**Kick-off: spherical roller bearing for a 55 mm shaft**

Builders of fans, conveyors and gearboxes ask us for a spherical roller bearing. Their housings sit on welded frames that are never quite true, and their shafts bend under load. We plan 5,000 a year, in the middle of the market: price counts, but not ahead of life.

**It must fit**
- Shaft 55 mm m6 (+0.011 to +0.030), housing bore 100 mm H7, width 25 mm. Ring tolerances are ISO 492 normal class.
- Shoulder fillets on shaft and housing are up to 1.5 mm.
- The housing carries the seals. It feeds grease through one hole, 4 mm across, at the middle of its bore. Nobody will line the bearing up with that hole.

**It must do**
- Static radial rating to ISO 76 of at least 105 kN, rings in line.
- Basic rating life to ISO 281 of 20,000 h at 1,000 rpm, with 8 kN radial load and 0.8 kN thrust either way.
- Carry the working load with shaft and housing up to 1.5 degrees out of line, and still turn freely at 2 degrees under light load.
- Run without preload when the shaft is 20 K hotter than the housing.
- Go onto the shaft warmed to 120 °C at most, from a 20 °C workshop, without force or harm.

**On the bench**
- A fitter must be able to inspect and grease every roller without tools.
- No roller may drop out, however the bearing is handled.

**Who makes it**
We are a bearing works building in batches. We have no sheet-metal press line and no plastic moulding, and will not buy either for this volume. Bearings are put together by hand.

---

**What the brief comes down to**

The radial room is (100 − 55)/2 = 22.5 mm, for two rings and a roller. Three cases size the bearing:

- Static: 105 kN. With 38 rollers, the top one takes 5 × 105,000/(38 × cos 9°) = 14 kN.
- Life: 20,000 h at 1,000 rpm is 1,200 million turns under combined load.
- Tilt: every roller must still lie wholly on its raceway at 1.5 degrees.

**Aligning and carrying thrust in 25 mm**

1. *One hollow sphere in the outer ring.* Its radius is 45 mm, about the bearing's centre. All rollers touch it, so inner ring, cage and rollers swivel together as a ball. It leaves 5 mm of wall at the middle of the outer ring, or 4.3 mm under the grease groove.

2. *Two rows, not one.* A single row of long barrels would have more contact length, but would meet the sphere square to the shaft. ISO 281's thrust factor, 0.4 × cot α for one row and 0.45 × cot α for two, has no limit at 0 degrees, so that bearing could not be rated for the thrust. Two rows leaning opposite ways each take one direction.

3. *A contact angle of 9 degrees.* The raceway ends at 15.5 degrees of latitude and half a barrel covers 4.7. With 1.5 degrees of tilt, the angle can be at most 9.3. At 7 degrees, the thrust factor rises to 3.7 and life falls to about 19,000 h. The pocket floors of the two rows would also come within 1 mm of each other.

4. *Nineteen rollers a row, 10.4 × 8.8 mm.* Corners of R0.8 leave 7.33 mm of barrel in contact.
   - Static rating: 44 × (1 − 10.27/78.6) × 38 × 7.33 × 10.27 = 109 kN. I state 105.
   - Dynamic rating: 1.15 × 87.1 × (2 × 7.33 × cos 9°)^(7/9) × 19^(3/4) × 10.4^(29/27) = 90 kN.
   - Equivalent load: 8 + 2.84 × 0.8 = 10.3 kN. Life: (90/10.3)^(10/3) = about 1,380 million turns, or 23,000 h.
   - Eighteen rollers would give about 20,000 h, with nothing in hand. Twenty would thin the cage prongs at the pitch circle from 2.3 to 1.7 mm.

5. *Barrels slightly rounder than the raceways.* Their profile radius is 44 mm against 45. This opens about 3 µm at the barrel's ends and keeps load off the edges.

6. *Radial clearance of 0.08 mm (C3).* The tightest shaft fit is 0.045 mm, which grows the inner raceway by 0.045 × 55/68.3 = 0.036. Heating of 20 K takes another 0.021 on inner ring and rollers. That leaves 0.023 mm. A clearance of 0.05 would end in preload.

**Keeping 38 rollers in when the set is swung out**

7. *Swivelling gives the access.* Nothing stops the swivel, so the fitter swings the set out by hand and turns each roller into the open. The exposed rollers then need holding on every side.

8. *A one-piece brass cage with prongs to both sides.* Pressed steel and moulded plastic need equipment we lack. The prongs reach 8 mm from the middle, 1.8 mm past the roller centres. Their concave walls close to about 9.4 mm on the outside, level with the roller centres, so a 10.4 mm roller cannot move outward. The rows are half a step apart.

9. *A rib guides the cage.* The rib is 2 mm wide and runs on a 70 mm land between the inner raceways. A loose guide ring would do the same job but adds a ground piece. Rib play is 0.1 mm against 0.2 in the pockets, so the land guides the cage and not the rollers.

10. *Low flanges on the inner ring.* They stand 1.3 mm over the raceway, 0.2 mm from the roller ends, and stop a roller sliding out endwise. They have the land's diameter, so the cage slides over them. The raceways carry the thrust.

11. *One shallow filling notch in each flange.* With full flanges and the cage in place, a roller cannot be pushed in freely. A notch down to the raceway would let it slide out again. The notch is 0.65 mm deep and leaves a sill of about the same height. A roller tipped by about 8 degrees snaps in between sill and prongs under the thumb.

**Getting grease between the rows**

12. *A groove round the outer ring, 4.4 mm wide and 0.7 deep.* It meets the housing's 4 mm hole at any angle. Three 2 mm holes lead to the middle of the sphere, where no barrel runs even at 2 degrees of tilt.

**Making it at 5,000 a year**

- *Outer ring, 100Cr6:* forged, turned from both sides, drilled, hardened, ground and honed. Groove, corners and holes are finished while the steel is soft.
- *Inner ring, 100Cr6:* the same route, with the notches milled before hardening. A relief at each flange root gives the grinding wheel its run-out, beyond the barrel's end.
- *Rollers, 100Cr6:* 190,000 a year justify cold heading from wire. They are then tumbled, hardened, ground and superfinished. Round corners fill in the die, and equal ends let a roller go in either way up.
- *Cage, brass CC754S:* a gravity-cast ring, turned from both sides. The pockets are open to the faces so that they can be milled from there. They lean by 9 degrees, so the ring is tilted by as much under a plain end mill.
- *Tempering:* the steel is tempered well above 120 °C, so warming for fitting does not soften it.
- *Bought parts:* none, only steel, wire and brass.

**Putting it together by hand**

1. Measure both rings and choose the roller grade that gives the clearance.
2. Slide the cage over a flange until its rib stands on the land.
3. Turn a notch to each pocket and snap in 32 rollers. Leave two opposite gaps of three.
4. Push the set crosswise into the outer ring. The raceway's edge is at 43.4 mm radius; beside the gaps, the set reaches about 42.9. A full set reaches almost 45 and would not pass.
5. Swivel the gaps into the open and fill the last six pockets through the notches.
6. Swing the set into line, turn it, check clearance with feeler gauges, oil and pack.

**Check against the brief**

| Target | Verdict |
|---|---|
| 55 × 100 × 25 mm, fillets to 1.5 mm | Met in size; ring corners are R2. ISO 492 tolerances are to be measured after grinding |
| Static rating 105 kN | Met by calculation: 109 kN |
| 20,000 h | Met by calculation: 23,000 h |
| Working load at 1.5° | Met for support: 1.8°, or about 1.5° with a roller against its flange. Life out of line is to be tested |
| Free at 2°, light load | Met: the sphere has no stop, and only 0.16 mm of a centred barrel overruns the raceway's edge, or 0.36 of 7.33 mm with a roller against its flange |
| No preload at 20 K | Met at 0.08 mm clearance: 0.023 mm left. At the lower limit of C3, 0.065 − 0.036 − 0.021 leaves 0.008 |
| Fitting at 120 °C | Met: the bore grows 55 × 12e-6 × 100 = 0.066 mm against 0.045 of interference |
| Grease from a 4 mm hole | Met: 4.4 mm groove |
| Every roller reachable | Met: the swivel has no stop |
| No roller drops out | Not met at the notch at the loosest sizes; still to be tested, above all there |
| Mid-market price | Not costed; the cost of rings, rollers, cage and handwork at 5,000 a year must be worked out before release |

**Weak spots**

- At the notch, a tipped roller overlaps each prong by an estimated 0.06 mm, and by almost nothing at the loosest sizes. Over a full flange the overlap is about 0.16 mm, also an estimate. Pocket diameter and notch depth need checking in every batch. I can't leave it at that: snapping in can bend the short brass prongs for good, so their tips must be staked towards the rollers afterwards, far enough to hold at the loosest sizes but leaving the rollers free to turn, and proved by shaking and dropping. The model below has no staked prongs and can't be released until that is changed.
- Longer rollers would raise the ratings. At 9.8 mm, though, the barrels would leave the raceway beyond about 1.15 degrees.
- The static rating holds in line, on a solid shaft and in a housing. A loose bearing with its set swung out must not be loaded.

design.py (build123d, millimetres) builds the pieces and their assembly, and ends with product, the parts list, where each made piece names the folder of its shop programs. Its other words: bodies: what moves as one, the first standing still; joints: a tree, each at 0 in the pose drawn; couples: gears, screws, belts and cables; order: each copy with the way it comes from, and how far; show: about six seconds of the product at work; planet: wheels on a carrier; part_of: the larger machine; yearly: how many are made in a year; spec: the ratings, loads, sizes and flows of such a product; turn: leaves its place by turning.

FILE: design.py
from math import cos, radians, sin, sqrt, tan

from build123d import *


# Standard faces, ISO 15 size 22211: the bore takes a 55 m6 shaft, the outside a 100 H7 housing
BORE, OUTSIDE, WIDTH = 55, 100, 25
CORNER_R = 2

# Rolling geometry: both rows touch one sphere about the bearing's centre
SPHERE_R = 45
CONTACT_ANGLE = 9
CLEARANCE = 0.08  # radial, class C3, set by choosing the rollers' grade
ROLLERS = 19  # in each row
ROLLER_D, ROLLER_L, ROLLER_CORNER_R = 10.4, 8.8, 0.8
BARREL_R = 44  # 2% under the raceways' radius, which keeps load off the roller's edges
CONTACT_R = ROLLER_D / 2 + CLEARANCE / 4  # from a roller's centre to either raceway
PITCH_R = SPHERE_R - CONTACT_R
STEP = 360 / ROLLERS

# Outer ring
MOUTH_CHAMFER = 0.8  # across the face
MOUTH_DEPTH = 0.5  # kept shallow, so that the raceway carries the whole barrel 1.8 degrees out of line
GROOVE_FLAT, GROOVE_DEPTH, GROOVE_R = 2.5, 0.7, 1
OIL_HOLE_D = 2
OIL_HOLES = 3

# Inner ring: the flanges keep the rollers in, and each has one filling notch
FLANGE_D = 70  # the land between the raceways has the same diameter
FLANGE_CHAMFER, FLANGE_EDGE = 0.6, 0.2  # toward the face and toward the rollers
FLANGE_GAP = 0.2  # to the roller ends
RELIEF_R, RELIEF_DEPTH = 0.5, 0.1  # run-out for the grinding wheel, beyond the barrel's end
NOTCH_R, NOTCH_DEPTH = 6, 0.65

# Cage: it reaches past the roller centres, so the prongs hold the rollers down behind the flanges when the set is swung out
CAGE_OUTSIDE, CAGE_INSIDE, CAGE_WIDTH = 84, 75, 16
BEVEL_L, BEVEL_H, TIP_CHAMFER = 2, 0.5, 0.2
RIB_WIDTH, RIB_BORE = 2, FLANGE_D + 0.1  # the rib runs on the land, with half the pockets' play
POCKET_D = ROLLER_D + 0.2
FLOOR_GAP, ROOT_R = 0.1, 0.3

SWING, SWING_LEAN, CAGE_TURN, HOLE_TURN = 61, 15, 5.5, 81


def from_roller(out, along):
    """Radius and height of a point that lies outward from a roller's centre and along its axis."""
    a = radians(CONTACT_ANGLE)
    return (PITCH_R + out) * cos(a) - along * sin(a), (PITCH_R + out) * sin(a) + along * cos(a)


# A roller's place in the cage, x outward and z toward the open end; the rows are half a step apart
SEATS = [Rot(0, 0, (k + row / 2) * STEP) * Rot(180 * row, 0, 0) * Rot(0, -CONTACT_ANGLE, 0) * Pos(PITCH_R, 0, 0)
         for row in (0, 1) for k in range(ROLLERS)]
FLOOR_AT = -ROLLER_L / 2 - FLOOR_GAP

# The outer raceway's edge, and where its chamfer meets the face
RACE_EDGE = sqrt(SPHERE_R ** 2 - (WIDTH / 2 - MOUTH_DEPTH) ** 2), WIDTH / 2 - MOUTH_DEPTH
MOUTH = RACE_EDGE[0] + MOUTH_CHAMFER, WIDTH / 2

# The inner raceway and the flange's guiding face, which is parallel to the roller ends
RACE_CENTRE = from_roller(SPHERE_R - CONTACT_R, 0)
FLANGE_AT = ROLLER_L / 2 + FLANGE_GAP
RELIEF_OUT = SPHERE_R - CONTACT_R - sqrt((SPHERE_R + RELIEF_DEPTH - RELIEF_R) ** 2 - (FLANGE_AT - RELIEF_R) ** 2)
RELIEF_CENTRE = from_roller(RELIEF_OUT, FLANGE_AT - RELIEF_R)
FLANGE_ROOT = from_roller(RELIEF_OUT, FLANGE_AT)
FLANGE_TOP = FLANGE_D / 2, FLANGE_ROOT[1] + (FLANGE_D / 2 - FLANGE_ROOT[0]) * tan(radians(CONTACT_ANGLE))
NOTCH_AT = FLANGE_D / 2 - NOTCH_DEPTH + NOTCH_R


def make_outer_ring():
    with BuildPart() as ring:
        with BuildSketch(Plane.XZ) as section:
            Rectangle(OUTSIDE / 2, WIDTH, align=(Align.MIN, Align.CENTER))
            Circle(SPHERE_R, mode=Mode.SUBTRACT)
            fillet(section.vertices().group_by(Axis.X)[-1], CORNER_R)
            Polygon(RACE_EDGE, MOUTH, (0, WIDTH / 2), (0, -WIDTH / 2), (MOUTH[0], -MOUTH[1]), (RACE_EDGE[0], -RACE_EDGE[1]),
                    align=None, mode=Mode.SUBTRACT)  # chamfers at both mouths
            with Locations((OUTSIDE / 2 - GROOVE_DEPTH + GROOVE_R, 0)):  # lubrication groove
                SlotCenterToCenter(GROOVE_FLAT, 2 * GROOVE_R, rotation=90, mode=Mode.SUBTRACT)
        revolve(axis=Axis.Z)
        with PolarLocations(OUTSIDE / 2, OIL_HOLES), Locations(Rot(0, 90, 0)):
            Hole(OIL_HOLE_D / 2, depth=OUTSIDE / 2 - PITCH_R)
    return ring.part


def make_inner_ring():
    with BuildPart() as ring:
        with BuildSketch(Plane.XZ) as section:
            with Locations((BORE / 2, 0)):
                Rectangle((FLANGE_D - BORE) / 2, RELIEF_CENTRE[1], align=Align.MIN)
            with Locations(RACE_CENTRE):  # raceway
                Circle(SPHERE_R, mode=Mode.SUBTRACT)
            Polygon((BORE / 2, RELIEF_CENTRE[1]), RELIEF_CENTRE, FLANGE_ROOT, FLANGE_TOP,
                    (FLANGE_D / 2, WIDTH / 2), (BORE / 2, WIDTH / 2), align=None)  # flange
            with Locations(RELIEF_CENTRE):
                Circle(RELIEF_R, mode=Mode.SUBTRACT)
            fillet(section.vertices().group_by(Axis.Y)[-1].sort_by(Axis.X)[0], CORNER_R)
            chamfer(section.vertices().group_by(Axis.Y)[-1].sort_by(Axis.X)[-1], FLANGE_CHAMFER)
            chamfer(section.vertices().sort_by_distance(Vector(FLANGE_TOP))[0], FLANGE_EDGE)
            mirror(about=Plane.XZ)
        revolve(axis=Axis.Z)
        with Locations(Rot(0, 0, 0), Rot(0, 180, 0)), Locations((NOTCH_AT, 0, RELIEF_CENTRE[1])):  # filling notches, opposite each other
            Cylinder(NOTCH_R, WIDTH / 2, align=(Align.CENTER, Align.CENTER, Align.MIN), mode=Mode.SUBTRACT)
    return ring.part


def make_cage():
    with BuildPart() as pocket:
        with Locations((0, 0, FLOOR_AT)):
            Cylinder(POCKET_D / 2, ROLLER_L, align=(Align.CENTER, Align.CENTER, Align.MIN))
        fillet(pocket.edges().sort_by(Axis.Z)[0], ROOT_R)
    rib, inside, outside, tip = RIB_BORE / 2, CAGE_INSIDE / 2, CAGE_OUTSIDE / 2, CAGE_WIDTH / 2
    with BuildPart() as cage:
        with BuildSketch(Plane.XZ) as section:
            Polygon((rib, 0), (outside, 0), (outside, tip - BEVEL_L), (outside - BEVEL_H, tip),
                    (inside, tip), (inside, RIB_WIDTH / 2), (rib, RIB_WIDTH / 2), align=None)
            chamfer(section.vertices().group_by(Axis.Y)[-1].sort_by(Axis.X)[-1], TIP_CHAMFER)
            mirror(about=Plane.XZ)
        revolve(axis=Axis.Z)
        with Locations(*SEATS):
            add(pocket.part, mode=Mode.SUBTRACT)
    return cage.part


def make_roller():
    with BuildPart() as roller:
        with BuildSketch(Plane.XZ) as section:
            Rectangle(ROLLER_D, ROLLER_L, align=(Align.MIN, Align.CENTER))
            with Locations((ROLLER_D / 2 - BARREL_R, 0)):
                Circle(BARREL_R, mode=Mode.INTERSECT)
            fillet(section.vertices().group_by(Axis.X)[-1], ROLLER_CORNER_R)
        revolve(axis=Axis.Z)
    return roller.part


CENTRE = Pos(0, 0, OUTSIDE / 2)
UPRIGHT = CENTRE * Rot(HOLE_TURN, 0, 0) * Rot(0, -90, 0)
SWUNG = CENTRE * Rot(SWING_LEAN, 0, 0) * Rot(0, 90 - SWING, 0) * Rot(0, 0, CAGE_TURN)

if __name__ == "__main__":
    roller = make_roller()
    assembly = Compound(children=[
        UPRIGHT * make_outer_ring(),  # Outer ring-1
        SWUNG * make_inner_ring(),  # Inner ring-1
        SWUNG * make_cage(),  # Cage-1
        *[SWUNG * seat * roller for seat in SEATS],  # Roller
    ])

# Motion: the rollers roll without slip on both rings and carry the cage round at 0.43 of shaft speed
SET, OUTER_AXIS = Plane(SWUNG), Vector(1, 0, 0)
PLACES = {f"Roller-{n + 1}": Plane(SWUNG * seat) for n, seat in enumerate(SEATS)}
INNER_TRACK, OUTER_TRACK = from_roller(-CONTACT_R, 0)[0], from_roller(CONTACT_R, 0)[0]
CAGE_LAG = OUTER_TRACK / (INNER_TRACK + OUTER_TRACK)  # behind the inner ring, in turns a turn
ROLLER_SPIN = CAGE_LAG * INNER_TRACK / CONTACT_R
IN_LINE = {"shaft.tilt": 13.1, "shaft.lean": -60.1}  # the running position, both rings on one axis

# Rating: ISO 76, with the rings in line; the rollers bear over their whole length up to 1.8 degrees out of line
STATIC_RATING = 105000  # newtons
RADIAL = SET.z_dir.cross(OUTER_AXIS).normalized()  # square to the axes of both rings

# Assembly: two opposite gaps of three rollers let the set pass crosswise into the outer ring
LAST = [f"Roller-{n}" for n in (1, 29, 20, 38, 10, 11)]
ROWS = (list(PLACES)[:ROLLERS], SET.z_dir), (list(PLACES)[ROLLERS:], -SET.z_dir)
FILL_PIVOT, FILL_TILT = (1.5, 0, -2.2), 8  # a roller's outer end is tipped up to the notch's sill
FILL_MOVES = (0, 0.8), (1.5, 7.6), (30, 0)  # outward and along the pocket


def fill(name):
    """The inner ring is turned until a notch faces the pocket; the roller is pushed through it, tipped, and snaps behind the flange."""
    place = PLACES[name]
    return {"put": [name], "turn": {"at": place.from_local_coords(FILL_PIVOT), "axis": place.y_dir, "angle": FILL_TILT},
            "path": [place.x_dir * out + place.z_dir * along for out, along in FILL_MOVES]}


STEEL = "bearing steel 100Cr6"
product = {
    "name": "Spherical roller bearing 22211 CA/C3W33",
    "yearly": 5000,
    "pieces": {"Outer ring": {"folder": "outer_ring", "material": STEEL, "finish": "steel"},
               "Inner ring": {"folder": "inner_ring", "material": STEEL, "finish": "steel"},
               "Roller": {"folder": "roller", "material": STEEL, "finish": "polished steel"},
               "Cage": {"folder": "cage", "material": "brass CC754S", "finish": "brass"}},
    "bodies": {"outer ring": ["Outer ring-1"], "inner ring": ["Inner ring-1"], "cage": ["Cage-1"],
               **{name.lower(): [name] for name in PLACES}},
    # The ball joint is the rollers in the outer sphere, and has no stop; in service it tilts 1.5 degrees, or 2 under light load
    "joints": [{"name": "shaft", "type": "ball", "on": "outer ring", "moves": "inner ring", "at": SET.origin, "axis": SET.z_dir,
                "range": [-180, 180]},
               {"name": "cage", "type": "hinge", "on": "inner ring", "moves": "cage", "at": SET.origin, "axis": SET.z_dir},
               # A roller has no pin: it lies between two prongs and the flange, and turns there with play
               *[{"name": name.lower(), "type": "hinge", "on": "cage", "moves": name.lower(), "at": place.origin, "axis": place.z_dir}
                 for name, place in PLACES.items()]],
    "couples": [{"follows": "cage", "drive": "shaft.turn", "ratio": -CAGE_LAG,
                 "between": ["Roller-5", "Outer ring-1"], "friction": True, "planet": True},
                *[{"follows": name.lower(), "drive": "shaft.turn", "ratio": -ROLLER_SPIN if n < ROLLERS else ROLLER_SPIN,
                   "between": [name, "Inner ring-1"], "friction": True, "planet": True} for n, name in enumerate(PLACES)]],
    "order": [{"put": ["Inner ring-1"]},
              {"put": ["Cage-1"], "from": SET.z_dir, "travel": WIDTH},
              *[{"put": [name for name in row if name not in LAST], "from": side, "travel": WIDTH} for row, side in ROWS],
              {"put": ["Outer ring-1"], "from": SET.y_dir, "travel": OUTSIDE,
               "turn": {"at": SET.origin, "axis": OUTER_AXIS.cross(SET.y_dir).normalized(), "angle": OUTER_AXIS.get_angle(SET.y_dir)}},
              *map(fill, LAST)],
    "show": [{"move": IN_LINE, "seconds": 1.5},
             {"move": {"shaft.turn": 720}, "seconds": 3, "steady": True},
             {"move": {"shaft.tilt": 0, "shaft.lean": 0}, "seconds": 1.5}],
    "part_of": "shaft and housing of a gearbox, fan or conveyor",
    "spec": {"grams": 850, "loads": [{"on": "Inner ring-1", "newtons": STATIC_RATING, "way": RADIAL}]},
}
